A regional plant-protection service sprays field crops, orchard edges and flood-damaged land that tractors cannot enter. It is tendering for a battery-powered agricultural spraying drone, which its two-person crews will carry between farms on a covered trailer. The price should sit in the middle of the market, and the service's own depots must be able to repair the machine with common hand tools.

The drone follows planned rows by satellite positioning, keeps its height over the crop and detects obstacles ahead and behind. It works in dust, rain and spray mist, and is hosed down every evening. The depots stock 110-degree flat-fan tips in quarter-turn bayonet caps, and the drone must take these. For transport nothing may be taken off it, and no tools may be needed. Crews often pack up on sloping headlands.

| Need | Target or limit |
|---|---|
| Spray liquid | 72 litres, up to 75 kg |
| Flight at full take-off mass | 5 minutes |
| Spray rate | at least 14 litres a minute |
| Take-off mass | at most 190 kg |
| Width over turning propellers, in any direction | at most 4.4 m |
| Packed for transport | at most 1.5 x 1.5 m, 2.2 m high |
| Battery exchange | one person, no tools, no lift over 16 kg |
| One propeller drive lost, tank full | controlled landing |
| Standing slope while being packed | 8 degrees |
| Filler opening | at least 100 mm across |
| Air temperature | 10 to 50 °C |
| Sealing of electrical units | IP67 |
| Quantity | 150 a year |

# The design

**1. Thrust and load cases.** My working mass is 82 kg dry with batteries. The pieces add up to about 90 kg, and cables and hoses to about 5 kg, so with 75 kg of liquid I size everything for 170 kg. Hover then needs 170 x 9.81 / 8 = 208 N from each of eight rotors. Full thrust is 1.55 times that, 323 N, and sets the arm loads.

**2. Eight rotors.** Four cannot land under control after losing one. Six can, but with the opposite one idled the last four carry 170 x 9.81 / 4 = 417 N each. Eight need about 1.41 times hover thrust, or 294 N, which is within the 323 N. Propellers of 1,050 mm on a 1,435 mm radius stand 48 mm apart and span 3.92 m.

**3. Arms that fold upward.** From its pin to its lamp an arm is 1,232 mm long. Swung sideways by 90 degrees, its tip would lie 1.27 m from the centre, outside a 1.5 m square. Folded down, it would strike the ground, as the pin is only 710 mm up. Folded up, it ends at 1.94 m. The arms stand at 22.5 degrees plus multiples of 45, which leaves the nose, the tail and both sides free.

**4. Liquid in the middle, batteries at the sides.** The tank hangs under the hub, so the balance hardly changes as it empties. A 14 kg pack stands on each side and lifts straight out between two arms. On top of the hub, the packs would take the electronics' place and raise the centre of mass.

**5. An arm lock without play.** A cross pin alone is simple, but 0.15 mm of play 36 mm from the hinge becomes 0.15 x 1,139 / 36 = 4.7 mm at the rotor. So a threaded sleeve (M60 x 2) wedges over a 10 degree cone on the fork and draws the arm's tongue down on the fork's floor. Five turns by hand free it. An 8 mm detent pin backs it up: if a sleeve is left open, the pin sees 323 x 1.139 / 0.036 = 10.2 kN, before the arm's weight is taken off, against its 30 kN rating. The same pin holds the folded arm. Until it is in, a padded screw drags on the tongue with 3.5 N m. That is too little on an 8 degree slope, where an arm of about 4.5 kg, its centre of mass 0.95 m above the hinge, pulls with up to 4.5 x 9.81 x 0.95 x sin 8° = 5.8 N m and could fall on the crew. A spring catch must take each arm at its folded stop. Its place has to be worked out: a sprung pin in the fork's cheek would hold the arm, but the canopy and the detent pin leave its knob too little room.

**6. Arm and hub structure.** The tube is 7075 aluminium, 50 x 1.5 mm. At the socket's mouth it carries 323 x 0.994 = 321 N m, and 321,000 / 2,690 mm³ = 119 MPa. Carbon tube would be lighter; I accept the mass for a tube that is simply sawn, drilled and bolted. Two 3 mm 7075 plates, 82 mm apart, hold the milled forks. Screws clamp them, and four reamed dowels a fork carry the arm's moment.

**7. Rotor drive.** A direct drive needs no gearbox to seal. At 50 °C the air is thinner: 3,900 rpm would lift only 288 N, less than the 294 N that a lost drive asks for, and full thrust takes 3,900 x √(323 K / 288 K) = 4,130 rpm. So the motors are wound for 105 rpm a volt. They then need 4,130 / 105 = 39.3 V, and leave 12.5 V of the packs' 51.8 V for sag and losses, which I estimate at 10 V; 95 rpm a volt would leave 8.3 V. The speed controllers must be set to cap the torque at 15 N m, which holds the thrust to 323 N in any air, and the speed at 4,130 rpm. A motor's phase leads then carry 165 A at most, through a plug rated 200 A peak, and its speed controller draws up to 165 x (39.3 + 10) / 51.8 = 157 A.

| Axis | Needs | Has |
|---|---|---|
| Rotor, hover | 9.5 N m at 3,100 rpm | 11 N m lasting |
| Rotor, full thrust | 15 N m at 3,900 rpm, or at 4,130 rpm in air of 50 °C | 20 N m peak |
| Blade, full speed | 4,130 rpm | rated 4,500 rpm |
| Speed controller | 66 A, up to 157 A at full thrust | 120 A lasting, 200 A peak |
| Pumps, two | 14 L/min together | 16 L/min |

The shaft runs in two 6003 bearings, preloaded by a wave spring. Each folding blade turns on a hardened sleeve held in a 7075 hub below and a strap above. The blade's 4.8 kN is shared by two spigots: 4,800 / (2 x 48 mm²) = 50 MPa.

**8. Electrical supply.** Two 51.8 V, 42 Ah packs in parallel hold 4.35 kWh. Five minutes at 27.5 kW takes 2.3 kWh. Each pack gives 265 A in hover, through a plug rated 400 A lasting and 600 A for a minute. All eight rotors at full thrust in hot air would ask 4 x 157 = 628 A of it, so the flight controller, to which the packs report their currents, must be set to hold each to 570 A. With a drive lost, the 1,668 N that carry the full drone ask for no more than 157 x 1,668 / 323 / 2 = 405 A. Two copper rings share the current among the arms, potted in a tray. Every arm has a sealed plug there, reached through windows in the top plate.

**9. Tank and spray line.** A rotomoulded HDPE tank, 640 x 420 mm in plan without its filler spout, funnels down to a sump. Its neck is 117 mm wide inside. Inserts sit in blind bosses, so no fixing pierces the wall. The rails slide on sleeves, so legs that spread on landing do not pull at the tank. Sixteen tips under the motors take 1 L/min each.

**10. Standing on a slope.** The 30 x 3 mm legs turn fore and aft below the rails, which makes the skids' flat 697 mm long. Legs running straight down would leave 390 mm.

**11. Cables and hoses.** Two power leads, a signal cable and an 8 mm hose run inside each arm tube, through a 22 mm way in the socket. Bows of slack in the fork pay out what the fold takes. The radio's lead alone has an M8 plug, so it cannot enter a socket that carries the CAN bus.

**Making, at 150 a year**
- Hub plates, lids, straps, busbars: laser-cut, and all but the lids then drilled. Holder beams are also folded.
- Forks, motor mounts and their caps, propeller hubs: milled. They need corner radii that a cutter can leave.
- Sockets, lock sleeves, bells, carriers: turned, then milled. Shafts: turned, drilled and ground.
- Arm tubes, rails, bars: sawn and drilled.
- Landing frames: bent from tube, with the same 60 mm radius at every bend, then drilled.
- Canopy: vacuum-formed ASA, with draft on its walls.
- Lamp lens: injection moulded, since 1,200 a year can bear a tool.
- Trays for the bus and the power board: printed.
- Bought: stators, magnet rings, bearings, blades, controllers, packs, plugs, pumps, nozzles, radars, radio and flight controller.

**Assembly**
1. Screw the forks to the bottom plate, then ream and dowel them together.
2. Stack the busbars with their leads on the bench, lower them into the tray and pot them.
3. Fit pack holders, fuse boxes, flow meters and manifolds.
4. Hang the dressed tank between the landing frames and clamp these under the hub.
5. Screw, ream and dowel the top plate.
6. Build the arms, pass their leads through the forks, and pin them in.
7. Fit the electronics. Test with water, and check the motor order without blades.
8. Fit canopy, blades, detent pins and packs.

For service, a motor lifts off after six screws, and its lead loop lets it rise 80 mm before the plug is drawn.

**Check against the brief**

The model that follows still lacks the arm catch, which holds up its release and even trials with a crew. The water test of the motors and tip lamps holds up the release too.

| Target | Verdict |
|---|---|
| 72 litres, 75 kg | met; about 75 litres up to the spout's roof (funnel 31, straight part 41, spout 3), and at full thrust each rail bears at most 1.55 x 368 x 510 / 4 / 770 = 94 MPa, against 240 at yield |
| 5 minutes | met by calculation, with 53 % of the charge |
| 14 L/min | not shown; the pumps are rated 16, but at no stated pressure. Their flow at the tips' 2.3 bar plus the hoses' loss must be worked out from the maker's curve, then measured at the tips |
| 190 kg | met, about 170 |
| 4.4 m width | met, 3.92 |
| Packed size | met, about 1.34 x 1.18 x 1.94 m of 1.5 x 1.5 x 2.2, by hand and with nothing taken off; two people can't safely lift its 95 kg, so the buyer must be asked for a ramp or hoist |
| Battery exchange | to be tested; no tools and 14 kg, but one hand must draw the latch while the other starts the lift |
| One drive lost, tank full | to be tested, in hot air too; by calculation the rotors still give 323 N at 50 °C, against the 294 N needed |
| 8 degree slope | missed until the arms have their catches; standing to be tested, estimate 10.5 with packs out and four rear arms folded |
| 100 mm filler | met, 117 |
| 10 to 50 °C | to be tested; hover takes 86 % of the motors' rating |
| IP67 | missed until the open motors and the arms' tip lamps have passed a test under water; most bought units are rated for it, and the bus and power board are potted; the motors' windings are encapsulated in epoxy, but the clear silicone for the lamps' boards, poured once their leads are soldered in, isn't in the model yet; neither motors nor lamps have a rating, the level switch must be bought with one, and the motors' heat must be measured again |
| Dust, rain and hosing | not shown; the motors' bearings have only shields, and must be changed for sealed stainless ones |
| Flat-fan tips in bayonet caps | met, 110-025 tips in quarter-turn caps |
| Rows, height and obstacles | to be tested; radars look ahead, behind and down; on a hard foot the satellite antenna's mast could ring near the rotors' hover speed, so it stands in two soft rubber bushes; with 20 N m a radian and 0.002 kg m² I estimate √(20 / 0.002) / 2π = 16 Hz, well below the 38 Hz at which even the empty drone hovers |
| Depot repair with hand tools | missed for the bus until the top plate has threads for jacking screws; the rest is to be tested: screwed units come off with keys and spanners, but bonded and potted ones must be replaced whole |
| 150 a year | to be tested in a first batch |
| Middle price | not costed; quotes for 150 a year are needed before the tender |

**Weak spots**
- The dry mass is about 13 kg over my working figure, much of it in aluminium plates and tubes.
- The legs have no damper. I estimate that they yield at 9 g where the skids grip, but at 3.3 g where they slide freely. The sink speed this allows must be worked out, and the legs braced if landings exceed it.
- Two arms' signal leads can still be swapped at the power board, which could flip the machine at take-off; only the motor-order check finds it. This hazard stays open until each plug is keyed to its own socket. Each lead also needs its arm's number on a printed sleeve, and a label on the board's potting with the same number beside the socket, neither of them drawn so far; and the depots must repeat the check, without blades, whenever one has been unplugged.
- A fault inside the potted bus means replacing it whole, from under a top plate on 16 tight dowels. To draw that off with hand tools, the plate needs threads for jacking screws.

design.py (build123d, millimetres) builds the pieces and their assembly, and ends with product, the parts list, where each made piece names the folder of its shop programs. Its other words: bodies: what moves as one, the first standing still; joins: how the copies of a body hold; cables: drawn only; order: each copy with the way it comes from, and how far; show: about six seconds of the product at work; carries: the load of its use; yearly: how many are made in a year; spec: the ratings, loads, sizes and flows of such a product; drives: what moves each axis; tools: tool points with their payload; balances: it walks, flies, swims or balances; tolerances: datums, sizes and fits that matter, by piece. Part 1 of 4:

FILE: design.py
"""JingHong AG72: a 72 litre spraying drone with eight rotors on folding arms."""

import functools
import math

from build123d import *


# ---------------------------------------------------------------- layout
ARMS = range(8)
ARM_ANGLES = [22.5 + 45 * k for k in ARMS]  # from +x; the nose points to -y
PROP_ANGLES = [-61, 0, 0, 61, -61, 0, 0, 61]
ARM_Z = 692  # arm axis over the floor
ROTOR_R = 1435  # rotor axes from the centre
PIVOT_R, PIVOT_UP = 296, 18  # the fold's pin: from the centre, and over the arm axis
FOLD = 90
TAP = {3: (0.5, 2.5), 4: (0.7, 3.3), 5: (0.8, 4.2), 6: (1, 5), 8: (1.25, 6.8), 10: (1.5, 8.5)}  # metric coarse: pitch, tap drill
CLEAR = {3: 3.4, 4: 4.5, 5: 5.5, 6: 6.6, 8: 9}
G1_8, G1_4, G1_2 = (9.73, 0.907, 8.8), (13.16, 1.337, 11.8), (20.96, 1.814, 19)  # ISO 228 pipe threads: diameter, pitch, tap drill

# ---------------------------------------------------------------- hinge fork: x runs out along the arm from the pin
FORK_W, FORK_H, FORK_SLOT = 64, 82, 40.4
FORK_BACK, FORK_FACE = -84, 46
NOSE_D, NOSE_L, NOSE_LAND, NOSE_CONE, NOSE_DROP = 63.2, 10, 2, 10, 0.1  # the sleeve's skirt wedges on this cone, which lies low so that it draws the tongue down on the floor
FLOOR_FROM, FLOOR_R = 38, 10.5  # the floor is the open stop
BRIDGE_BACK, BRIDGE_UNDER, BRIDGE_TOP, BRIDGE_R = -42, 37, 49, 3.2  # the bridge is the folded stop, and carries the canopy
FORK_WINDOW, FORK_WINDOW_R = [(-77, -24), (-62, -24), (-53, -33), (24, -33), (24, -4), (-16, 2), (-16, 24), (-77, 24)], 8.5
CHEEK_STEP, CHORD_RELIEF, CHORDS = 12, 5, [((-50, 20), -22), ((-44, -20), 12)]  # the cheeks end level with the tongue; the window's chords are thinned between the screws: from and to, and a height in the window
FORK_TOP_SCREWS = [(x, y) for x in (-75, -52) for y in (-26, 26)]
FORK_BOTTOM_SCREWS = [(x, y) for x in (-75, 33) for y in (-26, 26)]
FORK_THREAD, CANOPY_SCREW_X, CANOPY_WASHER, WAVE_T = 11, -30, (18, 6.4, 1.6), 0.5
FORK_DOWELS, DOWEL, DOWEL_IN = [(-63.5, y) for y in (-26, 26)], (6, 10), 6.5  # ISO 2338 pins carry the arm's moment into both plates
DOWEL_PILOT = 4  # the plates come with this hole and the forks with none; screwed together, they are drilled and reamed as one
DOWEL_HOLE = 5.99  # reamed under size, so that every m6 pin is tight and none shakes out
BUSH_D, BUSH_L = 12, 10  # ISO 3547 wrapped bush 10 x 12 x 10 in an H7 seat
PIN_D, PIN_PLAY, PIN_L, PIN_GROOVE, PIN_LEAD = 10, 0.03, 63, (8, 6), 0.5
BRAKE_AT, BRAKE_SCREW, BRAKE_PAD = (22, 16), (10, 8), (8, 4.5)  # a padded set screw drags on the tongue with 3.5 N m, so that a raised arm stays until it is pinned: place, screw, pad

# ---------------------------------------------------------------- arm socket, lock sleeve and tube
TUBE_D, TUBE_WALL, TUBE_L = 50, 1.5, 1144
TONGUE_W, TONGUE_TOP, TONGUE_UNDER, TONGUE_BACK, TONGUE_END = 40, 28, -18, -12, 57
HEEL_END, HEEL_UNDER = 14, -28  # the tongue is deeper here, for the safety pin
TONGUE_SLOT, TONGUE_SLOT_R = (12, 53, 26), 10.5  # leaves two webs between pin and thread: from, to, width
SAFETY_D, SAFETY_HOLE, SAFETY_GRIP, SAFETY_TIP, SAFETY_DRAW, SAFETY_OUT = 8, 8.15, 65, 8, 63, 90  # the detent pin through fork and tongue backs up the sleeve, and holds the folded arm
SAFETY_R = 36  # from the hinge pin
SAFETY_AT, SAFETY_FOLDED = (SAFETY_R, PIVOT_UP), (0, PIVOT_UP - SAFETY_R)  # the tongue's two holes
LUG_D, LUG_END, WAY_D = 65, 43, 22  # the way takes the leads and the hose
LOCK_D, LOCK_PITCH, LOCK_END, LOCK_TURNS = 60, 2, 74, 5  # M60 x 2
SLEEVE_D, SEAT_FROM, SEAT_END, BOND = 56, 65, 145, 0.1
NUT_D, NUT_L, NUT_X, SKIRT_D, SKIRT_L = 78, 40, FORK_FACE + NOSE_LAND, NOSE_D + 2 * NOSE_DROP, 9
NUT_RELIEF, NUT_LIP, NUT_GROOVE = (60.6, 28, 32), 56.3, (59.3, 34.5, 2.65)  # the groove's 56 x 2 O-ring drags on the socket
FLUTES, FLUTE_D, FLUTE_DEPTH, FLUTE_L = 12, 15, 5, 29
BOLT_X = NUT_X + NUT_L + LOCK_TURNS * LOCK_PITCH + 4.25  # the cross bolt's head stops the sleeve
BOLT_HOLE = 5.2
LEAD_HOLE_X, LEAD_HOLE_D, TUBE_HOLE_D, STALK_HOLE_D = -84, 25, 27, 14  # from the rotor axis
DRAIN_D, BOX_DRAINS = 4, [(-101, y) for y in (-23, 23)]  # in the controller's room, and in the tube under the leads

# ---------------------------------------------------------------- motor mount: x runs out from the rotor axis, z up from the arm axis
BOX_X, BOX_W, BOX_Z, BOX_WALL, BOX_R = (-110, 58), 80, (26, 56), 2, 6
BOSS_D, POCKET_R = 9, 5.5
CLAMP_X, CLAMP_W, CLAMP_GAP, CLAMP_RELIEF = (-60, 52), 64, 1, (-44, 38, 58)
CLAMP_SCREWS, CLAMP_THREAD, CLAMP_SEAT, CLAMP_NOTCH = [(x, y) for x in (-52, 45) for y in (-28.5, 28.5)], 13, -9, 8
CLAMP_SLOTS, CLAMP_SLOT = (-27, -9, 9, 27), (6, 13)
CAP_DROP, CAP_FLAT, CAP_STEPS = 4, -35, [(CLAMP_RELIEF[2], -10), (50, -19), (36, -27)]  # the cap is hollow between its rings: width and floor of each step
LID_T, LID_SCREWS, LID_THREAD = 2, [(-104, y) for y in (-34, 34)], 8  # outside the bell
MOTOR_SCREW, MOTOR_SEAT, MOTOR_NOTCH = (30, 36), 29, 7.6  # four screws go up through box and lid into the motor's base
LID_HOLE_D, PHASE_AT, PHASE_R, LEAD_D = 24, (-39, -14), 4.4, 6.5  # the three 8 AWG phase leads and their plug pass a bush in the lid
PHASE_LOOP = (-99, 200)  # they lie in a loop, so that motor and lid lift 80 mm before the plug is drawn: where it turns, and its heading
ESC_Z, ESC_X, ESC_W, ESC_PLATE = BOX_Z[0] + BOX_WALL, (-36, 52), 56, 2  # all its sockets face inboard
ESC_SCREWS, ESC_THREAD = [(-51, -20), (46, -20), (46, 20)], 7  # into the clamp's rings
PHASE_PLUG, PHASE_SOCKET = (21, 22, 17.5, 11), (-50, 23, 43)  # a plug's diameter and length, and those of its nose; the mouth of its socket
POWER_PLUG, POWER_SOCKET = (18, 10, 22, 10), (ESC_X[0], 2, 36)  # width, height, length, nose: it passes the socket's way and the lead bush
SIGNAL_PLUG, SIGNAL_SOCKETS = (7, 14, 5, 7), [(ESC_X[0], y, 47) for y in (-2, 7)]  # one for the signal, one for the lamp
PLUG_GRIP = 0.04

# ---------------------------------------------------------------- motor
BASE_D, BASE_Z, BASE_T = 120, BOX_Z[1] + LID_T, 6
BASE_WINDOWS, SPOKE_W, BASE_WINDOW_R = (26, 56), 14, 8.5  # the bell's vents draw the cooling air up between four spokes, and the phase leads rise here
BEARING_ID, BEARING_OD, BEARING_W, BEARING_Z, SPACER_L = 17, 35, 10, BASE_Z + 0.2, 20  # 6003 bearings
BEARING_TOP = BEARING_Z + 2 * BEARING_W + SPACER_L
BEARING_PRESS, BEARING_SLIDE = 0.01, 0.02  # each bearing has one tight ring: the lower its outer, the upper its inner; the other slides
WAVE_SPRING, SHIM = (34.6, 29, 0.4, 1.7), (34.8, 25, 0.5)  # outside, inside, thickness; 3.8 high when free, the spring lifts the upper outer ring with 60 N
SPRING_SEAT = BEARING_TOP - BEARING_W - WAVE_SPRING[3] - SHIM[2]
END_SCREW, END_WASHER, END_GAP = (10, 16), (20, 10.5, 2), 0.5  # clamps both inner rings and their spacer against the shaft's shoulder
STATOR_D, STATOR_BORE, STATOR_Z, STATOR_H, COIL_OVER, TEETH = 120, 44, 73, 25, 6, 24
AIR_GAP, MAGNET_T, IRON_T, MAGNET_H, MAGNETS = 0.5, 1.8, 3.2, 27, 28  # N40SH magnets in a low-carbon steel ring that carries their flux unsaturated
RING_D = STATOR_D + 2 * (AIR_GAP + MAGNET_T + IRON_T)
MAGNET_Z = STATOR_Z + (STATOR_H - MAGNET_H) / 2
BELL_D, BELL_Z, BELL_TOP, BELL_T, BELL_HOLE, BELL_PRESS = 136, 65, 113, 2.5, 18, 0.06
VENTS, VENT_Z, VENT_H, VENT_CUTTER, VENT_DEPTH = 16, 101, 5, 20, 4.5
BALANCE_GROOVE = (132.6, 67, 4)  # takes the putty with which bell, magnets and shaft are balanced to G6.3: diameter, height, width
SHAFT_FLANGE_D, SHAFT_FLANGE_T, SHAFT_THREAD, PILOT_D = 40, 6, 16, 16  # the bore is shut at the top, against rain

# ---------------------------------------------------------------- propeller, 1,050 mm across
HUB_SCREWS = [(x, y) for x in (-11, 11) for y in (-11, 11)]
BLADE_PIVOT, BLADE_FOLD = 44, 110
HUB_W, HUB_T, HUB_PAD, HUB_WINDOW = 32, 5, 12, 34
STOP_H, STOP_FLANK = 8, (10, 22)  # a folded blade's root lies against the stop, from and to so far along it
ROOT_D, ROOT_T, ROOT_L, ROOT_HOLE = 32, 7.8, 28, 14.1  # the hole is that of the blade's steel bush
PIVOT_D, PIVOT_BORE, SPIGOT, SPIGOT_PLAY, SPIGOT_SEAT = 14, 6.2, (10, 2.3), 0.03, 2.5  # the blade turns on a sleeve that is spigoted into hub and strap; an M6 bolt clamps all three solid with 9 kN
WASHER_T, STRAP_T, ROOT_PLAY = 0.5, 3, 0.1
PIVOT_L = ROOT_T + 2 * WASHER_T + ROOT_PLAY
BRAKE_RING, BRAKE_GROOVE = (22, 2), (2.5, 1.6)  # an O-ring in the pad lifts the blade against the strap, so that it stays folded: bore and cord, width and depth
STRAP_Z = BELL_TOP + HUB_PAD + PIVOT_L
ROOT_Z = STRAP_Z - WASHER_T - ROOT_T / 2
# from the pivot: station, chord, share of it ahead of the pivot line, thickness, pitch angle, camber in %, rise
BLADE_ROWS = [(22, 27, 0.5, 5.6, 0, 0, 0), (34, 36, 0.48, 5.5, 2, 0, 0.3), (55, 48, 0.43, 5, 11, 3, 0), (90, 62, 0.39, 4.8, 17, 5, 0), (145, 74, 0.38, 4.5, 17, 5, 1), (220, 68, 0.38, 4.3, 12, 5, 2.5),
              (300, 57, 0.38, 3.8, 9.5, 4, 4), (380, 45, 0.38, 3.2, 7.5, 4, 5), (445, 33, 0.38, 2.4, 6.5, 3, 5.5), (481, 17, 0.3, 1.6, 6, 2, 6)]

# ---------------------------------------------------------------- lamp and spray stalk
LENS_D, LENS_SEAT, LENS_L, LENS_WALL, LENS_RIBS = 56.5, 12.7, 34, 2.8, 8
LENS_TAB, LENS_EYE = (36, 22), (14, 31.5)  # the tab under it: reach, width; the raised ring round its middle: radius, height
LAMP_BOARD_D, BOARD_T = 49.4, 1.6
LAMP_Z = PIVOT_R + SEAT_FROM + TUBE_L - ROTOR_R  # the tube's end, from the rotor axis
LAMP_PADS = (-12, 0)  # where the lead is soldered in
FLANGE_D, FLANGE_T, FLANGE_BOSS, FLANGE_L, FLANGE_SCREW, FLANGE_SPIGOT, FLANGE_BORE = 44, 12, 26, 21, 17.5, 13, 10
FLANGE_MOUTH = 0.8  # eases the hose in
STALK_D, STALK_WALL, STALK_TOP, STALK_END = 22, 2.5, -41, -142
STALK_THREAD = (18, 1, 12)  # M18 x 1 for the nozzle body, and its length
COLLAR_Z, VALVE_Z, BAYONET_Z, TWIN_Z, TWIN_ANGLE, BRANCH_D, BRANCH_L = -165, -202, -243, -266, 45, 18, 39
NOZZLE_CAP_D, NOZZLE_WINGS, NOZZLE_CAP_Z = 30, 42, (27, 51)

# ---------------------------------------------------------------- hub plates
PLATE_T, PLATE_FLAT, PLATE_CORNER = 3, 321, 40
FLOOR_Z, DECK_UNDER = ARM_Z - FORK_H / 2, ARM_Z + FORK_H / 2
BELLY_Z, DECK_Z = FLOOR_Z - PLATE_T, DECK_UNDER + PLATE_T
DECK_R = PIVOT_R + BRIDGE_BACK - 1
WING_ROOT, WING_HALF, WING_FLARE, WING_END = 63, 75.5, (335, 350), 655  # both plates reach out round each pack; its sway is 0.4 mm a g
WING_WINDOW, WING_SCREW_Y = (354, 52, 88), 36  # middle, length, width
BELLY_WINDOWS, WINDOW_R = [((0, 180), (112, 22), (250, 58)), ((90, 270), (112, 22), (218, 50)), ((45, 135, 225, 315), (204, 40), (300, 40))], 10  # between the forks: angles, then each end's radius and half width
DECK_WINDOWS, DECK_WINDOW_D = [(x, y) for x in (-117, 117) for y in (-117, 117)], 100  # a hand reaches the arms' plugs, the hoses and the fuses through these
DECK_GROMMETS, DECK_GROMMET = [(-122, 0), (122, 0)], (40, 32)  # hole, bore
HUB_SPACERS, HUB_SPACER_D = [(x, y) for x in (-20, 20) for y in (-20, 20)], 12  # thrust squeezes the top plate, and these keep it from buckling
BELLY_GROMMETS, BELLY_GROMMET = [(92, -138), (-92, 138)], (25, 18)

# ---------------------------------------------------------------- canopy: heights from its rim
CANOPY_FLAT, CANOPY_EAVE, CANOPY_H, CANOPY_WALL = 326, 119, 195, 2
CANOPY_DRAFT, CANOPY_PITCH, CANOPY_CREASE, CANOPY_EDGE = 3, 29, 10, 4
CROWN_HALF, SHOULDER, SHOULDER_PITCH = 113, (254, 113), 7
VALLEY_Z, VALLEY_BACK, VALLEY_HALF, VALLEY_LEAN, VALLEY_R = ARM_Z + BRIDGE_TOP + CANOPY_WALL - BELLY_Z, 246, 39, 26, 30
FORK_NOTCH, HOLDER_NOTCH, NOTCH_R = (280, 68), (300, 130, 89), 10.5  # start, width, height
CANOPY_SCREW_HOLE, SAFETY_WAY = 8, (18, 30)  # the notches are eased for the safety pins: diameter, depth
MAST_Y, MAST_SEAT, MAST_WELL = -262, 130, 28
MAST_D, MAST_WALL, MAST_FOOT, MAST_TOP = 8, 1, (50, 4, 14, 24), 950
MAST_STUD, MAST_STUD_L, MAST_WASHER = 12, 30, (50, 13, 1.5)
MAST_BUSH, MAST_LIFT, MAST_SHOULDER = (30, 21.8, 16.2, 5.3), 5, 16  # the mast rocks on two soft bushes at about 16 Hz: outside, spigot, bore, height of the lip; the foot's shoulder sets how far they are squeezed
DISC_D, DISC_T = 86, 10
WHIP_X, WHIP_D, WHIP_TOP, WHIP_HOLE = 254, 7, 836, 10
BEZEL, BEZEL_Z, EYES, EYE_D, EYE_HOLE = (130, 48, 4), ARM_Z - BELLY_Z, (-41, 0, 41), 18, 18.5  # lamp, camera, lamp, each M18 x 1
SLIT_X, SLIT_Z, SLIT, SLIT_DEPTH = 86, 42 + CANOPY_FLAT * math.sin(math.radians(CANOPY_DRAFT)), (70, 5), 12  # an upright vent at each edge of the nose

# ---------------------------------------------------------------- landing gear
LEG_D, LEG_WALL, LEG_BEND, LEG_SPLAY, FOOT_X = 30, 3, 60, 18.6, 438
HOOP_Y, HOOP_Z = 255, BELLY_Z - LEG_D / 2
KNEE_Z, FOOT_Y = 350, 450  # below the rails the legs turn fore and aft, so that it stands on 10 degrees with any arms folded
SPLICE_D, SPLICE_BORE, SPLICE_L, SPLICE_SCREW = 23.7, 12, 100, 30
LEG_CLAMP_X, LEG_CLAMP, LEG_CLAMP_SCREW, LEG_CLAMP_GAP = (-160, -50, 50, 160), (14, 54, 34), 21, 0.1
RAIL_Z, RAIL_D, RAIL_WALL, RAIL_L, RAIL_SCREWS = 400, 25, 2, 444, (-110, 110)
RAIL_X = FOOT_X - (RAIL_Z - LEG_D / 2) * math.tan(math.radians(LEG_SPLAY))
LEG_SLEEVE, SLEEVE_PLAY = (12, 1.5, 26.5), 0.2  # each bolt clamps its leg's far wall through one: diameter, wall, length
RAIL_SLEEVE, RAIL_HOLE = (10, 1.5, RAIL_D + 6), 10.5  # the rail slides on these as the legs spread, and does not pull at the tank
PLUG_HEAD, PLUG_SPIGOT, PLUG_THREAD = 22, 20, 26

# ---------------------------------------------------------------- tank
TANK_W, TANK_TOP, TANK_BOTTOM, TANK_WALL, TANK_EDGE = 640, 568, 170, 3.5, 14
TANK_L = 420  # long enough for 72 litres below the filler
TANK_CORNER, TANK_EAVE = (92, 42), (528, 36)
FUNNEL_END, FUNNEL_SIDE = (374, 58), (316, 39)  # where each slope starts, and how steep it is
SPOUT_W, SPOUT_Y, SPOUT_TOP, SPOUT_CHIN, SPOUT_FRONT, SPOUT_ROOT = 152, -350, 545, 474, -426, 398
TANK_FOOT, TANK_FOOT_Z = (302, 120), 237
TANK_BEADS, TANK_BEAD_R, TANK_BEAD_DEPTH = (-60, 60), 30, 5  # they stiffen the top
NECK_D, FILLER_END, SUMP_END = 124, 583, 142
NECK_PITCH, RIDGE_H, RIDGE_CREST, RIDGE_FLANK, RIDGE_START, RIDGE_TURNS, RIDGE_PLAY = 6, 3, 1.5, 15, 8, 2, 0.8  # a trapezoidal thread, 130 x 6, with play for a neck moulded to 1 %
INSERT_D, INSERT_L, INSERT_HEAD, NUT_FLANGE = 10, 14, 14, 1.5  # M6 inserts cut their own thread in blind pockets, so that the wall is whole
POCKET_D, POCKET_L = 9, 15  # to its domed end
GROOVE_X, GROOVE_PLAY = RAIL_X - RAIL_D / 2 - NUT_FLANGE, 2  # the groove's roof rests on the rail
CAP_D, FILLER_CAP, SUMP_CAP = 150, (42, 5), (28, 6)  # height, thickness of the end
CAP_GASKET, CAP_GAP, GASKET_ID, CAP_RELIEF = 4, 2.7, 112, (132, 8)  # closed-cell FKM sponge, squeezed by a third with 110 N
GASKET_T, GASKET_GAP = 2, 1.7  # the flat gaskets of tee and switch
SCALLOPS, SCALLOP_D, SCALLOP_DEPTH = 10, 50, 3.5
BREATHER_D, SWITCH_AT, SWITCH_D, SWITCH_STUD = 10, (0, 41), 8, 13
TEE_GASKET, SWITCH_GASKET = (32, 21, GASKET_T), (16, 8, GASKET_T)
SUCTION_D, HOSE_D, PUSH_IN = 10, 8, 12  # the hoses, and how deep they go into a push-in port
TEE_Z, TEE_TURN = 116, 60
PUMP_X, PUMP_Z, PUMP_FEET, PUMP_FOOT_H = -14, 240, [(x, y) for x in (-46, 46) for y in (-24, 24)], 8
PUMP_AXIS, PUMP_PORT, PUMP_D, PUMP_END = 36, (48, 54), 54, -48

# ---------------------------------------------------------------- packs and their holders: x from the centre
PACK_X, PACK_W, PACK_Z, PACK_HEAD, PACK_FEET = 513, 222, (450, 800), (244, 132), 234
PACK_L = 116
PACK_LIFT = 320  # until it is clear of the runners
PACK_PLUG, PACK_PLUG_AT, PACK_LEAD_D = (60, 54, 44), (30, 519), 16  # on the front face: width, height, depth; x from the pack's middle, z; 70 mm2 leads
PLUG_NOSE, PLUG_PINS, PLUG_PIN_D, PLUG_DRAW = (48, 26, 20), (-11, 11), 10, 50  # the nose's cut corners key it
PLUG_TOWER, PLUG_SUNK = 16, 3  # the pack's contacts are sockets, deep in insulating towers; the plug's pins have insulated tips, each sunk in its own well
PLUG_DATA, PLUG_NOTCH = ((0, -8), 5, 14), (16, 13)  # the pack's CAN contacts meet last: place, diameter, depth under the face
BALANCE_LEAD = (-30, 495, 20)  # the pack's own thin lead lies in a channel of its face: x, lower end, width
RUNNER_Y, RUNNER, RUNNER_TOP, RUNNER_RAMP, RUNNER_SCREWS = 10, (12, 15), 758, (9, 20), (-20, 20)  # acetal runners guide the pack by a groove in each end, off centre as a key
RUNNER_PLAY, GROOVE_MOUTH = 0.5, (8, 20)  # the grooves flare at the foot: how much a side, how high
BEAM_T, BEAM_BEND, BEAM_Y, BEAM_FROM, BEAM_FLANGE = 2, 2, PACK_L / 2 + 2.5, 262, (56, 24)
BEAM_SCREWS, BEAM_SCREW_Y, CLINCH_HOLE = (274, 302), 47, 8.75
LEAD_NOTCH_X, LEAD_NOTCH = 352, (36, 21)  # the pack's leads are laid into this, and a plate shuts it: width, depth past the middle
BEAM_WINDOWS, BEAM_WINDOW = (440, 513, 586), (58, 44)
BAR, BAR_PLAY, BAR_THREAD, BAR_HOLES = (8, FORK_H), 1, 10, (25, 42)  # thickness, height; lightening holes: diameter, distance from the middle
BAR_OUT = PACK_FEET / 2 + BAR_PLAY + BAR[0] / 2
INNER_X, OUTER_X = PACK_X - BAR_OUT, PACK_X + BAR_OUT
BEAM_END = OUTER_X + BAR[0] / 2 + 2
BAR_SCREWS = [(x, z) for x in (INNER_X, OUTER_X) for z in (-22, 22)]  # z from the arm axis
LATCH_Y, LATCH_THREAD, LATCH_PIN, LATCH_TRAVEL, CATCH = -18, (12, 1.5), 6, 6, (14, 4, 18)  # a ramp on the pack pushes the pin back, and it springs in over it: width, land, ramp

# ---------------------------------------------------------------- inside the hub
BUS_D, BUS_ID, BUS_T, BUS_R, BUS_FOOT, BUS_POST, BUS_POST_R = 126, 90, 6, 54, 10, 16, 54
TRAY_D, TRAY_ID, TRAY_WALL, TRAY_FILL = 176, 76, 2, 1.4  # the bus is potted in a ring-shaped tray, to so far under its rim
TRAY_BAYS, NOTCH_PLAY = (194, 26, 5), 0.5  # for the packs' terminals; every lead and socket drops into a notch, which is taped shut while the resin sets
TRAY_SIDES, TRAY_RIB = 16, (20, 8, 3)  # a flat faces each socket and lead, and a rib in each corner stays the wall between the notches: its depth at floor and rim, and its thickness
BUS_Z = (FLOOR_Z + TRAY_WALL + BUS_FOOT, FLOOR_Z + TRAY_WALL + BUS_FOOT + BUS_T + BUS_POST)  # minus below, plus above
FEED_ANGLES, PACK_ANGLES, POST_ANGLES = [45, 225], (0, 180), (90, 135, 270, 315)
LUG_10, LUG_70 = (6.4, 11, 2, 26, 6.8, 9), (8.4, 21, 3.4, 47, 16, 22)  # hole, width, thickness, length, tube, barrel
LEAD_Z = [BUS_Z[0] - LUG_10[2] + LUG_10[4] / 2, BUS_Z[1] + BUS_T + LUG_10[2] - LUG_10[4] / 2]  # a pair of these terminals straddles both rings, and is screwed from below and from above
PACK_LEAD_Z = [z + BUS_T + LUG_70[2] - LUG_70[4] / 2 for z in BUS_Z]  # these terminals lie barrel down
LUG_END_R = [BUS_R + lug[3] - lug[1] / 2 for lug in (LUG_10, LUG_70)]
ARM_SOCKET_R, ARM_SOCKET, ARM_PLUG_L, ARM_PLUG_NOSE = 80, (24, 18, 40), 28, (14, 13, 35)  # length, width, height
TRAY_TOP = BUS_Z[1] + BUS_T + 11
FUSE_BOX_R, FUSE_BOX = 162, (44, 54, 40)  # flight supply at 45 degrees, pumps at 225
METER_AT, METER_H, METER_STUD = (92, -92), 52, 18  # the hoses run over the arms' plugs
MANIFOLD, PORT_Z = (40, 28), 16
PORTS = [(0, 0), (270, 0), (180, -9), (180, 9)]  # which way each outlet faces, and how far aside
FITTING_L = 21
BOARD, BOARD_POST, BOARD_COVER, BOARD_MARGIN = (160, 110), 5, 9, 2  # it lies on the posts of its tray, potted up to the sockets' seals
BOARD_HOLES = [(x, y) for x in (-75, 0, 75) for y in (-50, 50)]
BOARD_LUGS = [(x, y) for x in (-90, 90) for y in (-40, 40)]
TRAY_HOOD = (10, 4, 6)  # over each spacer's screw: radii, height
PLUGS = {**{f"arm {k}": (side * 72, y) for side, arms in ((1, (6, 7, 0, 1)), (-1, (5, 4, 3, 2))) for k, y in zip(arms, (-30, -10, 10, 30))},
         "left lamp": (-61, -46), "front radar": (-48, -46), "controller 1": (-31, -46), "controller 2": (-13, -46), "controller 3": (15, -46), "front meter": (33, -46), "front pump": (47, -46), "right lamp": (61, -46),
         "feed 2": (-59, 46), "rear pump": (-42, 46), "rear meter": (-28, 46), "terrain radar": (-13, 46), "rear radar": (13, 46), "radio": (26, 44), "level": (41, 46), "feed 1": (60, 46), "pack 1": (48, -29), "pack 2": (-54, -27)}
M8_SOCKET = (16, 18)  # the radio's four-pole socket (IEC 61076-2-104), which no other lead fits: its room across, and its height
FC_Y, FC_SIZE, FC_LUGS = -120, (112, 66, 30), [(x, y) for x in (-42, 42) for y in (-39, 39)]
FC_TRAY, FC_TRAY_WINDOW, FC_TRAY_SINK = (96, 90, 3), (52, 68), 6.9
FC_MOUNTS, DAMPER_H = [(x, y) for x in (-34, 34) for y in (-22, 22)], 15  # at the controller's radii of gyration, so that it rocks no faster than it bounces
FC_Z = DECK_Z + DAMPER_H + FC_TRAY[2]
FC_SOCKETS = [(16 - FC_SIZE[0] / 2, y) for y in (24, 8, -8, -24)]  # three to the power board, one to the satellite antenna
RADIO_Y, RADIO = 130, (80, 50, 20)
RADAR_YS, RADAR, RADAR_SOCKET, RADAR_LOBE = (-286, 212), (60, 20, 30), (20, 12), 88  # the front one stands on a lobe of the deck, ahead of the mast's fixing
TERRAIN_Y, TERRAIN = 295, (60, 36, 18)
LUG_OUT, LUG_T = 6, 5  # the avionics' screw lugs

UP = (Align.CENTER, Align.CENTER, Align.MIN)
DOWN = (Align.CENTER, Align.CENTER, Align.MAX)


def sin(a):
    return math.sin(math.radians(a))


def cos(a):
    return math.cos(math.radians(a))


def tan(a):
    return math.tan(math.radians(a))


def polar(r, angle, aside=0):
    """The point r out along angle, and aside to the left of that line."""
    return (r * cos(angle) - aside * sin(angle), r * sin(angle) + aside * cos(angle))


def half_section(points, plane=Plane.XZ):
    """The half section of a turned piece, from (radius, height) corners."""
    with BuildSketch(plane) as section:
        Polygon(*points, align=None)
    return section.sketch


def bore(d, depth):
    """A hole down from each current location."""
    Cylinder(d / 2, depth, align=DOWN, mode=Mode.SUBTRACT)


def tapped(d, depth):
    """A blind metric thread down from each current location, with its drilling."""
    bore(d, depth)
    bore(TAP[d][1], depth + 2 * TAP[d][0])


def drilled(d, depth):
    """A hole down from each current location that ends in the drill's point."""
    with BuildPart(mode=Mode.PRIVATE) as hole:
        revolve(half_section([(0, 0), (d / 2, 0), (d / 2, -depth), (0, -depth - 0.3 * d)]))
    add(hole.part, mode=Mode.SUBTRACT)


def facet(point, lean, turn, inset):
    """The plane through point (out, z) whose normal leans above level, turned about z and set in by inset."""
    normal = Vector(*polar(cos(lean), turn), sin(lean))
    return Plane(Vector(*polar(point[0], turn), point[1]) - normal * inset, z_dir=normal)


def sharp(part):
    """The edges at which two faces meet at an angle."""
    sides = {}
    for face in part.faces():
        for edge in face.edges():
            sides.setdefault(edge, []).append(face)
    return [e for e, f in sides.items() if len(f) == 2 and f[0].normal_at(e @ 0.5).dot(f[1].normal_at(e @ 0.5)) < 0.999]


def on_forks(spots):
    """Points of the fork, repeated at all eight arms."""
    return [polar(PIVOT_R + x, angle, y) for angle in ARM_ANGLES for x, y in spots]


def turned(spots, angle, r):
    """Points of a unit that stands r out along angle, with its y pointing outward."""
    return [polar(r + y, angle, -x) for x, y in spots]


def lugs(size, y=0):
    """The two screw lugs of an avionics box."""
    return [(side * (size[0] / 2 + LUG_OUT), y) for side in (-1, 1)]


MOTOR_SCREWS = [(x * MOTOR_SCREW[0], y * MOTOR_SCREW[1]) for x in (-1, 1) for y in (-1, 1)]
LEG_SCREWS = [(x, side * HOOP_Y + y) for side in (-1, 1) for x in LEG_CLAMP_X for y in (-LEG_CLAMP_SCREW, LEG_CLAMP_SCREW)]
HOLDER_SCREWS = [(side * x, y) for side in (1, -1) for y in (-BEAM_SCREW_Y, BEAM_SCREW_Y) for x in BEAM_SCREWS]
WING_SCREWS = [(side * x, y) for side in (1, -1) for x in (INNER_X, OUTER_X) for y in (-WING_SCREW_Y, WING_SCREW_Y)]
METERS = [METER_AT, (-METER_AT[0], -METER_AT[1])]
BUS_POSTS = [polar(BUS_POST_R, a) for a in POST_ANGLES]
DAMPERS, FC_SCREWS = ([(x, FC_Y + y) for x, y in spots] for spots in (FC_MOUNTS, FC_LUGS))
FUSE_LUGS = [spot for angle in FEED_ANGLES for spot in turned(lugs(FUSE_BOX), angle, FUSE_BOX_R)]
DECK_UNITS = lugs(RADIO, RADIO_Y) + [spot for y in RADAR_YS for spot in lugs(RADAR, y)]
WHIPS = [(-WHIP_X, 0), (WHIP_X, 0)]
NOSE_FACE = Plane((0, BEZEL_Z * tan(CANOPY_DRAFT) - CANOPY_FLAT, BEZEL_Z), x_dir=(1, 0, 0), z_dir=(0, -cos(CANOPY_DRAFT), sin(CANOPY_DRAFT)))
PUMP_SEAT = Plane((PUMP_X, (FUNNEL_END[0] - PUMP_Z) / tan(FUNNEL_END[1]) - TANK_L / 2, PUMP_Z), x_dir=(1, 0, 0), z_dir=(0, -sin(FUNNEL_END[1]), -cos(FUNNEL_END[1])))
HALVES = [Rot(0, 0, 0), Rot(0, 0, 180)]
PUMP_NUTS = [half * PUMP_SEAT.location * Pos(x, y) for half in HALVES for x, y in PUMP_FEET]
RAIL_NUTS = [half * Pos(GROOVE_X, y, RAIL_Z) * Rot(0, 90, 0) for half in HALVES for y in RAIL_SCREWS]


# ================================================================ the arm's fold
def fork_window():
    with BuildSketch() as window:
        Polygon(*FORK_WINDOW, align=None)
        fillet(window.vertices(), FORK_WINDOW_R)
    return window.sketch


NOSE_TIP = NOSE_D - 2 * (NOSE_L - NOSE_LAND) * tan(NOSE_CONE)


def make_hinge_fork():
    top, stop = FORK_H / 2, PIVOT_UP - TONGUE_TOP
    with BuildPart() as fork:
        with BuildSketch(Plane.XZ):
            Polygon((FORK_BACK, -top), (FORK_FACE, -top), (FORK_FACE, TONGUE_TOP), (CHEEK_STEP, TONGUE_TOP), (CHEEK_STEP, top), (stop, top), (stop, BRIDGE_TOP), (BRIDGE_BACK, BRIDGE_TOP), (BRIDGE_BACK, top), (FORK_BACK, top), align=None)
        extrude(amount=FORK_W / 2, both=True)
        extrude(Plane.XZ * fork_window(), FORK_W / 2, both=True, mode=Mode.SUBTRACT)
        for (start, end), z in CHORDS:
            with Locations([((start + end) / 2, side * FORK_W / 2, z + math.copysign(top / 2, z)) for side in (-1, 1)]):
                Box(end - start, 2 * CHORD_RELIEF, top, mode=Mode.SUBTRACT)
        nose = [(FORK_FACE, 0), (FORK_FACE, NOSE_D / 2), (NUT_X, NOSE_D / 2), (FORK_FACE + NOSE_L, NOSE_TIP / 2), (FORK_FACE + NOSE_L, 0)]
        revolve(half_section([(x, r - NOSE_DROP) for x, r in nose]), Axis((0, 0, -NOSE_DROP), (1, 0, 0)))
        with BuildSketch(Plane.XY.offset(-top)):  # between the cheeks, under the bridge
            with Locations((FLOOR_FROM - 100, 0)):
                RectangleRounded(200, FORK_SLOT, FLOOR_R)
        extrude(amount=top + BRIDGE_UNDER, mode=Mode.SUBTRACT)
        with BuildSketch(Plane.XY.offset(TONGUE_UNDER)):  # behind the bridge, and over the floor
            with Locations((BRIDGE_BACK - 50, 0), (stop + 50, 0)):
                RectangleRounded(100, FORK_SLOT, BRIDGE_R)
        extrude(amount=FORK_H, mode=Mode.SUBTRACT)
        with Locations(Pos(0, FORK_W / 2, PIVOT_UP) * Rot(-90, 0, 0)):
            bore(BUSH_D, FORK_W)
        chamfer([e for e in fork.edges().filter_by(GeomType.CIRCLE) if abs(e.radius - BUSH_D / 2) < 0.01 and abs(e.center().Y) > FORK_W / 2 - 1], 0.5)
        with Locations([(x, y, top) for x, y in FORK_TOP_SCREWS], [Pos(x, y, -top) * Rot(180, 0, 0) for x, y in FORK_BOTTOM_SCREWS]):
            tapped(6, FORK_THREAD)
        with Locations([(x, y, top) for x, y in FORK_DOWELS], [Pos(x, y, -top) * Rot(180, 0, 0) for x, y in FORK_DOWELS]):
            drilled(DOWEL_HOLE, DOWEL_IN + 2)
        with Locations(Pos(SAFETY_AT[0], FORK_W / 2, SAFETY_AT[1]) * Rot(-90, 0, 0)):
            bore(SAFETY_HOLE, FORK_W)
        with Locations(Pos(BRAKE_AT[0], FORK_W / 2, BRAKE_AT[1]) * Rot(-90, 0, 0)):
            bore(BRAKE_SCREW[0], FORK_W / 2)
        with Locations((CANOPY_SCREW_X, 0, BRIDGE_TOP)):
            bore(6, BRIDGE_TOP - BRIDGE_UNDER)
    return fork.part


SOCKET_OUTSIDE = [(LUG_D / 2 - 1, TONGUE_BACK), (LUG_D / 2, TONGUE_BACK + 1), (LUG_D / 2, LUG_END), (LOCK_D / 2, LUG_END + 2.5), (LOCK_D / 2, LOCK_END - 1), (SLEEVE_D / 2, LOCK_END + 1), (SLEEVE_D / 2, SEAT_END - 1), (SLEEVE_D / 2 - 0.6, SEAT_END)]
SOCKET_INSIDE = [((TUBE_D + BOND) / 2 + 0.6, SEAT_END), ((TUBE_D + BOND) / 2, SEAT_END - 0.6), ((TUBE_D + BOND) / 2, SEAT_FROM), (WAY_D / 2 + 1, SEAT_FROM), (WAY_D / 2, SEAT_FROM - 1), (WAY_D / 2, TONGUE_BACK + 1), (WAY_D / 2 + 1, TONGUE_BACK)]


def tongue_slot():
    start, end, width = TONGUE_SLOT
    with BuildSketch() as slot:
        with Locations(((start + end) / 2, 0)):
            RectangleRounded(end - start, width, TONGUE_SLOT_R)
    return slot.sketch


def make_arm_socket():
    with BuildPart() as socket:
        revolve(half_section([(x, r) for r, x in SOCKET_OUTSIDE + SOCKET_INSIDE]), Axis.X)
        with BuildSketch(Plane.YZ.offset(TONGUE_BACK)):  # four flats make the tongue
            Circle(LUG_D)
            with Locations((0, (TONGUE_TOP + HEEL_UNDER) / 2)):
                Rectangle(TONGUE_W, TONGUE_TOP - HEEL_UNDER, mode=Mode.SUBTRACT)
        extrude(amount=TONGUE_END - TONGUE_BACK, mode=Mode.SUBTRACT)
        with Locations((HEEL_END, 0, TONGUE_UNDER)):  # the flat that lies on the fork's floor
            Box(TONGUE_END - HEEL_END, LUG_D, LUG_D, align=(Align.MIN, Align.CENTER, Align.MAX), mode=Mode.SUBTRACT)
        extrude(tongue_slot(), LUG_D, both=True, mode=Mode.SUBTRACT)
        with Locations([Pos(x, LUG_D / 2, z) * Rot(-90, 0, 0) for x, z in (SAFETY_AT, SAFETY_FOLDED)]):
            bore(SAFETY_HOLE, LUG_D)
        with Locations(Pos(0, LUG_D / 2, PIVOT_UP) * Rot(-90, 0, 0)):
            bore(PIN_D, LUG_D)
        chamfer([e for e in socket.edges().filter_by(GeomType.CIRCLE) if abs(e.radius - PIN_D / 2) < 0.01], PIN_LEAD)
        with Locations(Pos(BOLT_X, LUG_D / 2, 0) * Rot(-90, 0, 0)):
            bore(BOLT_HOLE, LUG_D)
        with Locations((0, 0, TONGUE_TOP)):
            bore(5, TONGUE_TOP - PIVOT_UP)
    return socket.part


PIN_OUTSIDE = [((PIN_D - PIN_PLAY) / 2 - 0.6, -PIN_L / 2), ((PIN_D - PIN_PLAY) / 2, 0.6 - PIN_L / 2), ((PIN_D - PIN_PLAY) / 2, PIN_L / 2 - 0.6), ((PIN_D - PIN_PLAY) / 2 - 0.6, PIN_L / 2)]


def make_hinge_pin():
    with BuildPart() as pin:
        revolve(half_section([(0, -PIN_L / 2), *PIN_OUTSIDE, (0, PIN_L / 2)]))
        with BuildSketch():  # the set screw bears in this groove
            Circle(PIN_D)
            Circle(PIN_GROOVE[0] / 2, mode=Mode.SUBTRACT)
        extrude(amount=PIN_GROOVE[1] / 2, both=True, mode=Mode.SUBTRACT)
    return pin.part


NUT_OUTSIDE = [(NUT_D / 2 - 1, 0), (NUT_D / 2, 1), (NUT_D / 2, NUT_L - 2), (NUT_D / 2 - 2, NUT_L)]
NUT_INSIDE = [(NUT_LIP / 2 + 0.4, NUT_L), (NUT_LIP / 2, NUT_L - 0.4), (NUT_LIP / 2, NUT_RELIEF[2]), (LOCK_D / 2, NUT_RELIEF[2]), (LOCK_D / 2, SKIRT_L + 0.1), (SKIRT_D / 2 - SKIRT_L * tan(NOSE_CONE), SKIRT_L), (SKIRT_D / 2 - 0.6 * tan(NOSE_CONE), 0.6), (SKIRT_D / 2 + 0.5, 0)]


def make_lock_nut():
    with BuildPart() as nut:
        revolve(half_section(NUT_OUTSIDE + NUT_INSIDE))
        with Locations((0, 0, NUT_RELIEF[2])):
            bore(NUT_RELIEF[0], NUT_RELIEF[2] - NUT_RELIEF[1])
        with Locations((0, 0, NUT_GROOVE[1] + NUT_GROOVE[2])):
            bore(NUT_GROOVE[0], NUT_GROOVE[2])
        with Locations((0, 0, NUT_L)), PolarLocations(NUT_D / 2 - FLUTE_DEPTH + FLUTE_D / 2, FLUTES):
            bore(FLUTE_D, FLUTE_L)
    return nut.part


TUBE_MOTOR = TUBE_L - LAMP_Z  # the rotor axis, from the tube's root


def make_arm_tube():
    with BuildPart() as tube:
        with BuildSketch(Plane.YZ):
            Circle(TUBE_D / 2)
            Circle(TUBE_D / 2 - TUBE_WALL, mode=Mode.SUBTRACT)
        extrude(amount=TUBE_L)
        with Locations(Pos(BOLT_X - SEAT_FROM, TUBE_D, 0) * Rot(-90, 0, 0)):
            bore(BOLT_HOLE, 2 * TUBE_D)
        with Locations((TUBE_MOTOR + LEAD_HOLE_X, 0, TUBE_D)):
            bore(TUBE_HOLE_D, TUBE_D)
        with Locations((TUBE_MOTOR, 0, 0)):
            bore(STALK_HOLE_D, TUBE_D)
        with Locations((TUBE_MOTOR + LEAD_HOLE_X, 0, 0)):
            bore(DRAIN_D, TUBE_D)
    return tube.part


# ================================================================ the arm's tip
def box_pocket():
    """The controller's room, round the bosses of the lid's and the motor's screws."""
    with BuildSketch() as room:
        with Locations((sum(BOX_X) / 2, 0)):
            Rectangle(BOX_X[1] - BOX_X[0] - 2 * BOX_WALL, BOX_W - 2 * BOX_WALL)
        for x, y in LID_SCREWS + MOTOR_SCREWS:
            corner = x < BOX_X[0] + BOSS_D  # a corner boss runs into the end wall too
            with Locations((x - corner * BOSS_D / 2, math.copysign(LID_SCREWS[1][1] + BOSS_D / 2, y))):
                RectangleRounded(BOSS_D * (1 + corner), 2 * BOSS_D, BOSS_D / 2 - 2.5, mode=Mode.SUBTRACT)
        fillet([v for v in room.vertices() if min(BOX_W / 2 - abs(v.Y), v.X - BOX_X[0], BOX_X[1] - v.X) < BOX_WALL + 0.01], POCKET_R)
    return room.sketch


def clamp_relief(width):
    """Between the clamp's two gripping rings."""
    with BuildSketch() as relief:
        with Locations((sum(CLAMP_RELIEF[:2]) / 2, 0)):
            RectangleRounded(CLAMP_RELIEF[1] - CLAMP_RELIEF[0], width, POCKET_R)
    return relief.sketch


def head_recesses(screws, width):
    """Recesses for the heads of screws, open to the sides."""
    with BuildSketch() as recesses:
        with Locations([(x, y + math.copysign(5, y)) for x, y in screws]):
            SlotCenterToCenter(10, width, rotation=90)
    return recesses.sketch

def make_motor_mount():
    split_z = CLAMP_GAP / 2
    with BuildPart() as mount:
        with BuildSketch(Plane.XY.offset(BOX_Z[0])):
            with Locations((sum(BOX_X) / 2, 0)):
                RectangleRounded(BOX_X[1] - BOX_X[0], BOX_W, BOX_R)
        extrude(amount=BOX_Z[1] - BOX_Z[0])
        with BuildSketch(Plane.XY.offset(split_z)):  # the upper half of the tube clamp
            with Locations((sum(CLAMP_X) / 2, 0)):
                Rectangle(CLAMP_X[1] - CLAMP_X[0], CLAMP_W)
        extrude(amount=BOX_Z[0] - split_z)
        Cylinder(TUBE_D / 2, 200, rotation=(0, 90, 0), mode=Mode.SUBTRACT)
        extrude(clamp_relief(CLAMP_RELIEF[2]), BOX_Z[0], mode=Mode.SUBTRACT)
        with Locations([(x, 0, 0) for x in CLAMP_SLOTS]):
            Box(CLAMP_SLOT[0], BOX_W, 2 * CLAMP_SLOT[1], mode=Mode.SUBTRACT)
        extrude(Pos(0, 0, ESC_Z) * box_pocket(), BOX_Z[1], dir=(0, 0, 1), mode=Mode.SUBTRACT)
        with Locations((LEAD_HOLE_X, 0, BOX_Z[1])):
            bore(LEAD_HOLE_D, BOX_Z[1])
        with Locations([(x, y, BOX_Z[1]) for x, y in BOX_DRAINS]):
            bore(DRAIN_D, BOX_Z[1])
        with Locations([(x, y, BOX_Z[1]) for x, y in LID_SCREWS]):
            tapped(3, LID_THREAD)
        with Locations([(x, y, ESC_Z) for x, y in ESC_SCREWS]):
            tapped(3, ESC_THREAD)
        extrude(head_recesses(MOTOR_SCREWS, MOTOR_NOTCH), MOTOR_SEAT, dir=(0, 0, 1), mode=Mode.SUBTRACT)
        with Locations([(x, y, BOX_Z[1]) for x, y in MOTOR_SCREWS]):
            bore(CLEAR[4], BOX_Z[1] - MOTOR_SEAT)
        with Locations([Pos(x, y, split_z) * Rot(180, 0, 0) for x, y in CLAMP_SCREWS]):
            tapped(4, CLAMP_THREAD)
    return mount.part


def make_mount_cap():
    with BuildPart() as cap:
        with BuildSketch(Plane.YZ.offset(CLAMP_X[0])):
            with Locations((0, -CAP_DROP)):
                Circle(CLAMP_W / 2)
                Rectangle(CLAMP_W, CAP_DROP, align=(Align.CENTER, Align.MIN))
            with Locations((0, CAP_FLAT)):
                Rectangle(BOX_W, -CAP_FLAT - CLAMP_GAP / 2, align=(Align.CENTER, Align.MIN), mode=Mode.INTERSECT)
            Circle(TUBE_D / 2, mode=Mode.SUBTRACT)
        extrude(amount=CLAMP_X[1] - CLAMP_X[0])
        with Locations([(x, 0, 0) for x in CLAMP_SLOTS]):
            Box(CLAMP_SLOT[0], BOX_W, 2 * CLAMP_SLOT[1], mode=Mode.SUBTRACT)
        for width, floor in CAP_STEPS:
            extrude(clamp_relief(width), floor, mode=Mode.SUBTRACT)
        extrude(Pos(0, 0, CLAMP_SEAT) * head_recesses(CLAMP_SCREWS, CLAMP_NOTCH), -CAP_FLAT, dir=(0, 0, -1), mode=Mode.SUBTRACT)
        with Locations(CLAMP_SCREWS):
            bore(CLEAR[4], -CAP_FLAT)
        with Locations((-FLANGE_SCREW, 0), (FLANGE_SCREW, 0)):
            bore(4, -CAP_FLAT)
        bore(STALK_HOLE_D, -CAP_FLAT)
    return cap.part


def make_controller_lid():
    with BuildPart() as lid:
        with BuildSketch():
            with Locations((sum(BOX_X) / 2, 0)):
                RectangleRounded(BOX_X[1] - BOX_X[0], BOX_W, BOX_R)
            for d, spots in ((LID_HOLE_D, [(0, 0)]), (LEAD_HOLE_D, [PHASE_AT]), (CLEAR[4], MOTOR_SCREWS), (CLEAR[3], LID_SCREWS)):
                with Locations(spots):
                    Circle(d / 2, mode=Mode.SUBTRACT)
        extrude(amount=LID_T)
    return lid.part


CARRIER_TOP = BEARING_TOP + 0.8
CARRIER_OUTSIDE = [(BASE_D / 2 - 0.5, BASE_Z), (BASE_D / 2, BASE_Z + 0.5), (BASE_D / 2, BASE_Z + BASE_T), (STATOR_BORE / 2 + 2, BASE_Z + BASE_T), (STATOR_BORE / 2 + 2, STATOR_Z), ((STATOR_BORE - 0.06) / 2, STATOR_Z), ((STATOR_BORE - 0.06) / 2, CARRIER_TOP - 1), (STATOR_BORE / 2 - 1, CARRIER_TOP)]
UPPER_SEAT, LOWER_SEAT, CARRIER_BORE = (BEARING_OD + BEARING_SLIDE) / 2, (BEARING_OD - BEARING_PRESS) / 2, 30
CARRIER_INSIDE = [(UPPER_SEAT + 0.5, CARRIER_TOP), (UPPER_SEAT, CARRIER_TOP - 0.5), (UPPER_SEAT, SPRING_SEAT), (CARRIER_BORE / 2, SPRING_SEAT),
                  (CARRIER_BORE / 2, BEARING_Z + BEARING_W), (LOWER_SEAT, BEARING_Z + BEARING_W), (LOWER_SEAT, BASE_Z + 0.5), (LOWER_SEAT + 0.5, BASE_Z)]  # the lower shoulder takes the thrust


def base_windows():
    with BuildSketch() as windows:
        Circle(BASE_WINDOWS[1])
        Circle(BASE_WINDOWS[0], mode=Mode.SUBTRACT)
        for x, y in MOTOR_SCREWS[:2]:  # the spokes run out to the screws
            Rectangle(BASE_D, SPOKE_W, rotation=math.degrees(math.atan2(y, x)), mode=Mode.SUBTRACT)
        fillet(windows.vertices(), BASE_WINDOW_R)
    return windows.sketch


def make_stator_carrier():
    with BuildPart() as carrier:
        revolve(half_section(CARRIER_OUTSIDE + CARRIER_INSIDE))
        extrude(Pos(0, 0, BASE_Z) * base_windows(), BASE_T, dir=(0, 0, 1), mode=Mode.SUBTRACT)
        with Locations([(x, y, BASE_Z + BASE_T) for x, y in MOTOR_SCREWS]):
            bore(4, BASE_T)
    return carrier.part


SPACER_D, SPACER_BORE = 21, BEARING_ID + 0.2  # between the inner rings


def make_bearing_spacer():
    with BuildPart() as spacer:
        Cylinder(SPACER_D / 2, SPACER_L, align=UP)
        Hole(SPACER_BORE / 2)
    return spacer.part


SHAFT_END, SHAFT_STEP, SHAFT_SEAT = BEARING_Z + END_GAP, BEARING_TOP - BEARING_W - 1, BELL_TOP - BELL_T
LOWER_JOURNAL, UPPER_JOURNAL = (BEARING_ID - BEARING_SLIDE / 2) / 2, (BEARING_ID + BEARING_PRESS) / 2
SHAFT_OUTSIDE = [(LOWER_JOURNAL - 0.5, SHAFT_END), (LOWER_JOURNAL, SHAFT_END + 0.5), (LOWER_JOURNAL, SHAFT_STEP - 1), (UPPER_JOURNAL, SHAFT_STEP), (UPPER_JOURNAL, BEARING_TOP),
                 (SPACER_D / 2, BEARING_TOP), (SPACER_D / 2, SHAFT_SEAT - SHAFT_FLANGE_T), (SHAFT_FLANGE_D / 2, SHAFT_SEAT - SHAFT_FLANGE_T),
                 (SHAFT_FLANGE_D / 2, SHAFT_SEAT), ((BELL_HOLE + BELL_PRESS) / 2, SHAFT_SEAT), ((BELL_HOLE + BELL_PRESS) / 2, BELL_TOP - 0.6), (BELL_HOLE / 2 - 0.4, BELL_TOP - 0.2), ((PILOT_D - 0.05) / 2, BELL_TOP - 0.2),
                 ((PILOT_D - 0.05) / 2, BELL_TOP + HUB_T - 1), (PILOT_D / 2 - 0.5, BELL_TOP + HUB_T - 0.5)]


def make_motor_shaft():
    with BuildPart() as shaft:
        revolve(half_section([(0, SHAFT_END), *SHAFT_OUTSIDE, (0, SHAFT_OUTSIDE[-1][1])]))
        with Locations(Pos(0, 0, SHAFT_END) * Rot(180, 0, 0)):
            bore(END_SCREW[0], SHAFT_THREAD)
            drilled(TAP[END_SCREW[0]][1], SHAFT_SEAT - SHAFT_END)
        with Locations([(x, y, SHAFT_SEAT) for x, y in HUB_SCREWS]):
            bore(4, SHAFT_FLANGE_T)
    return shaft.part


BELL_OUTSIDE = [(BELL_D / 2 - 0.5, BELL_Z), (BELL_D / 2, BELL_Z + 0.5), (BELL_D / 2, BELL_TOP - 2), (BELL_D / 2 - 2, BELL_TOP)]
BELL_INSIDE = [(BELL_HOLE / 2, BELL_TOP), (BELL_HOLE / 2, SHAFT_SEAT + 0.5), (BELL_HOLE / 2 + 0.5, SHAFT_SEAT), (RING_D / 2 - 1.5, SHAFT_SEAT), (RING_D / 2 - 0.5, SHAFT_SEAT - 1), (RING_D / 2 - 0.5, MAGNET_Z + MAGNET_H),
               ((RING_D + BOND) / 2, MAGNET_Z + MAGNET_H), ((RING_D + BOND) / 2, BELL_Z + 0.5), (RING_D / 2 + 0.5, BELL_Z)]


def make_motor_bell():
    with BuildPart() as bell:
        revolve(half_section(BELL_OUTSIDE + BELL_INSIDE))
        with Locations((0, 0, sum(BALANCE_GROOVE[1:]))):
            bore(BALANCE_GROOVE[0], BALANCE_GROOVE[2])
        with Locations((0, 0, VENT_Z + VENT_H)), PolarLocations(BELL_D / 2 - VENT_DEPTH + VENT_CUTTER / 2, VENTS):
            bore(VENT_CUTTER, VENT_H)
        with Locations([(x, y, BELL_TOP) for x, y in HUB_SCREWS]):
            bore(CLEAR[4], BELL_T)
    return bell.part


def blade_stop():
    """The block at the inner edge of the pad on +x."""
    flank = [(BLADE_PIVOT + x, y) for x, y in (polar(along, BLADE_FOLD, ROOT_D / 2) for along in STOP_FLANK)]
    half = [*flank, (HUB_WINDOW / 2, flank[1][1])]
    with BuildSketch() as stop:
        Polygon(*half, *[(x, -y) for x, y in half[::-1]], align=None)
    return stop.sketch


def make_blade_hub():
    with BuildPart() as hub:
        with BuildSketch():
            SlotCenterToCenter(2 * BLADE_PIVOT, HUB_W)
        extrude(amount=HUB_PAD)
        with Locations((0, 0, HUB_T)):
            Box(HUB_WINDOW, BOX_W, HUB_PAD, align=UP, mode=Mode.SUBTRACT)
        for half in HALVES:
            extrude(half * Pos(0, 0, HUB_PAD) * blade_stop(), STOP_H, dir=(0, 0, 1))
        with Locations((-BLADE_PIVOT, 0, HUB_PAD), (BLADE_PIVOT, 0, HUB_PAD)):
            bore(6, HUB_PAD)
            bore(SPIGOT[0], SPIGOT_SEAT)
        with BuildSketch(Plane.XY.offset(HUB_PAD)):
            with Locations((-BLADE_PIVOT, 0), (BLADE_PIVOT, 0)):
                Circle((sum(BRAKE_RING) + BRAKE_GROOVE[0]) / 2)
                Circle((sum(BRAKE_RING) - BRAKE_GROOVE[0]) / 2, mode=Mode.SUBTRACT)
        extrude(amount=-BRAKE_GROOVE[1], mode=Mode.SUBTRACT)
        with Locations([(x, y, HUB_T) for x, y in HUB_SCREWS]):
            bore(CLEAR[4], HUB_T)
        with Locations((0, 0, HUB_T)):
            bore(PILOT_D, HUB_T)
    return hub.part


def make_blade_strap():
    with BuildPart() as strap:
        with BuildSketch():
            SlotCenterToCenter(2 * BLADE_PIVOT, HUB_W)
            with Locations((0, -HUB_W / 2 - 22), (0, HUB_W / 2 + 22)):  # waisted, so that a key reaches the hub's screws
                RectangleRounded(HUB_WINDOW, 62, 8, mode=Mode.SUBTRACT)
        extrude(amount=STRAP_T)
        with Locations((-BLADE_PIVOT, 0, STRAP_T), (BLADE_PIVOT, 0, STRAP_T)):
            bore(SPIGOT[0], STRAP_T)
    return strap.part


SPIGOT_R = (SPIGOT[0] - SPIGOT_PLAY) / 2
PIVOT_HALF = [(SPIGOT_R - 0.3, PIVOT_L / 2 + SPIGOT[1]), (SPIGOT_R, PIVOT_L / 2 + SPIGOT[1] - 0.3), (SPIGOT_R, PIVOT_L / 2), (PIVOT_D / 2, PIVOT_L / 2)]


def make_pivot_sleeve():
    """About its middle; either end goes up."""
    with BuildPart() as sleeve:
        revolve(half_section([(0, PIVOT_HALF[0][1]), *PIVOT_HALF, *[(r, -z) for r, z in PIVOT_HALF[::-1]], (0, -PIVOT_HALF[0][1])]))
        Hole(PIVOT_BORE / 2)
    return sleeve.part


def blade_point(row, along, side, hand):
    """A point of a blade's section: along from 0 at the leading edge to 1, side 1 on top, -1 below and 0 on the camber line."""
    station, chord, ahead, thick, angle, camber, rise = row
    half = 5 * thick * (0.2969 * along**0.5 - 0.126 * along - 0.3516 * along**2 + 0.2843 * along**3 - 0.1036 * along**4) * (1 - 0.2 * along) + 0.45 * along  # NACA four-digit, with a blunt tail
    y, z = (ahead - along) * chord, camber / 25 * chord * along * (1 - along) + side * half
    return Vector(station, hand * (y * cos(angle) - z * sin(angle)), y * sin(angle) + z * cos(angle) + rise)


def blade_section(row, hand):
    steps = [1, 0.9, 0.75, 0.6, 0.45, 0.3, 0.18, 0.08]
    run = [-s for s in steps] + [0] + steps[::-1]
    points = [blade_point(row, s * s, -1 if s > 0 else 1, hand) for s in run]
    return Face(Wire([Edge.make_spline(points, parameters=run), Edge.make_line(points[-1], points[0])]))


def blade(hand):
    """A bought carbon blade along +x from its pivot; hand 1 leads with +y."""
    with BuildPart() as part:
        loft([blade_section(row, hand) for row in BLADE_ROWS])
        with BuildSketch() as root:
            Circle(ROOT_D / 2)
            Rectangle(ROOT_L, ROOT_D, align=(Align.MIN, Align.CENTER))
            fillet(root.vertices().group_by(Axis.X)[-1], 4)
        extrude(amount=ROOT_T / 2, both=True, taper=1.5)
        Hole(ROOT_HOLE / 2)
    return part.part


def make_ccw_blade():
    return blade(1)


def make_cw_blade():
    return blade(-1)
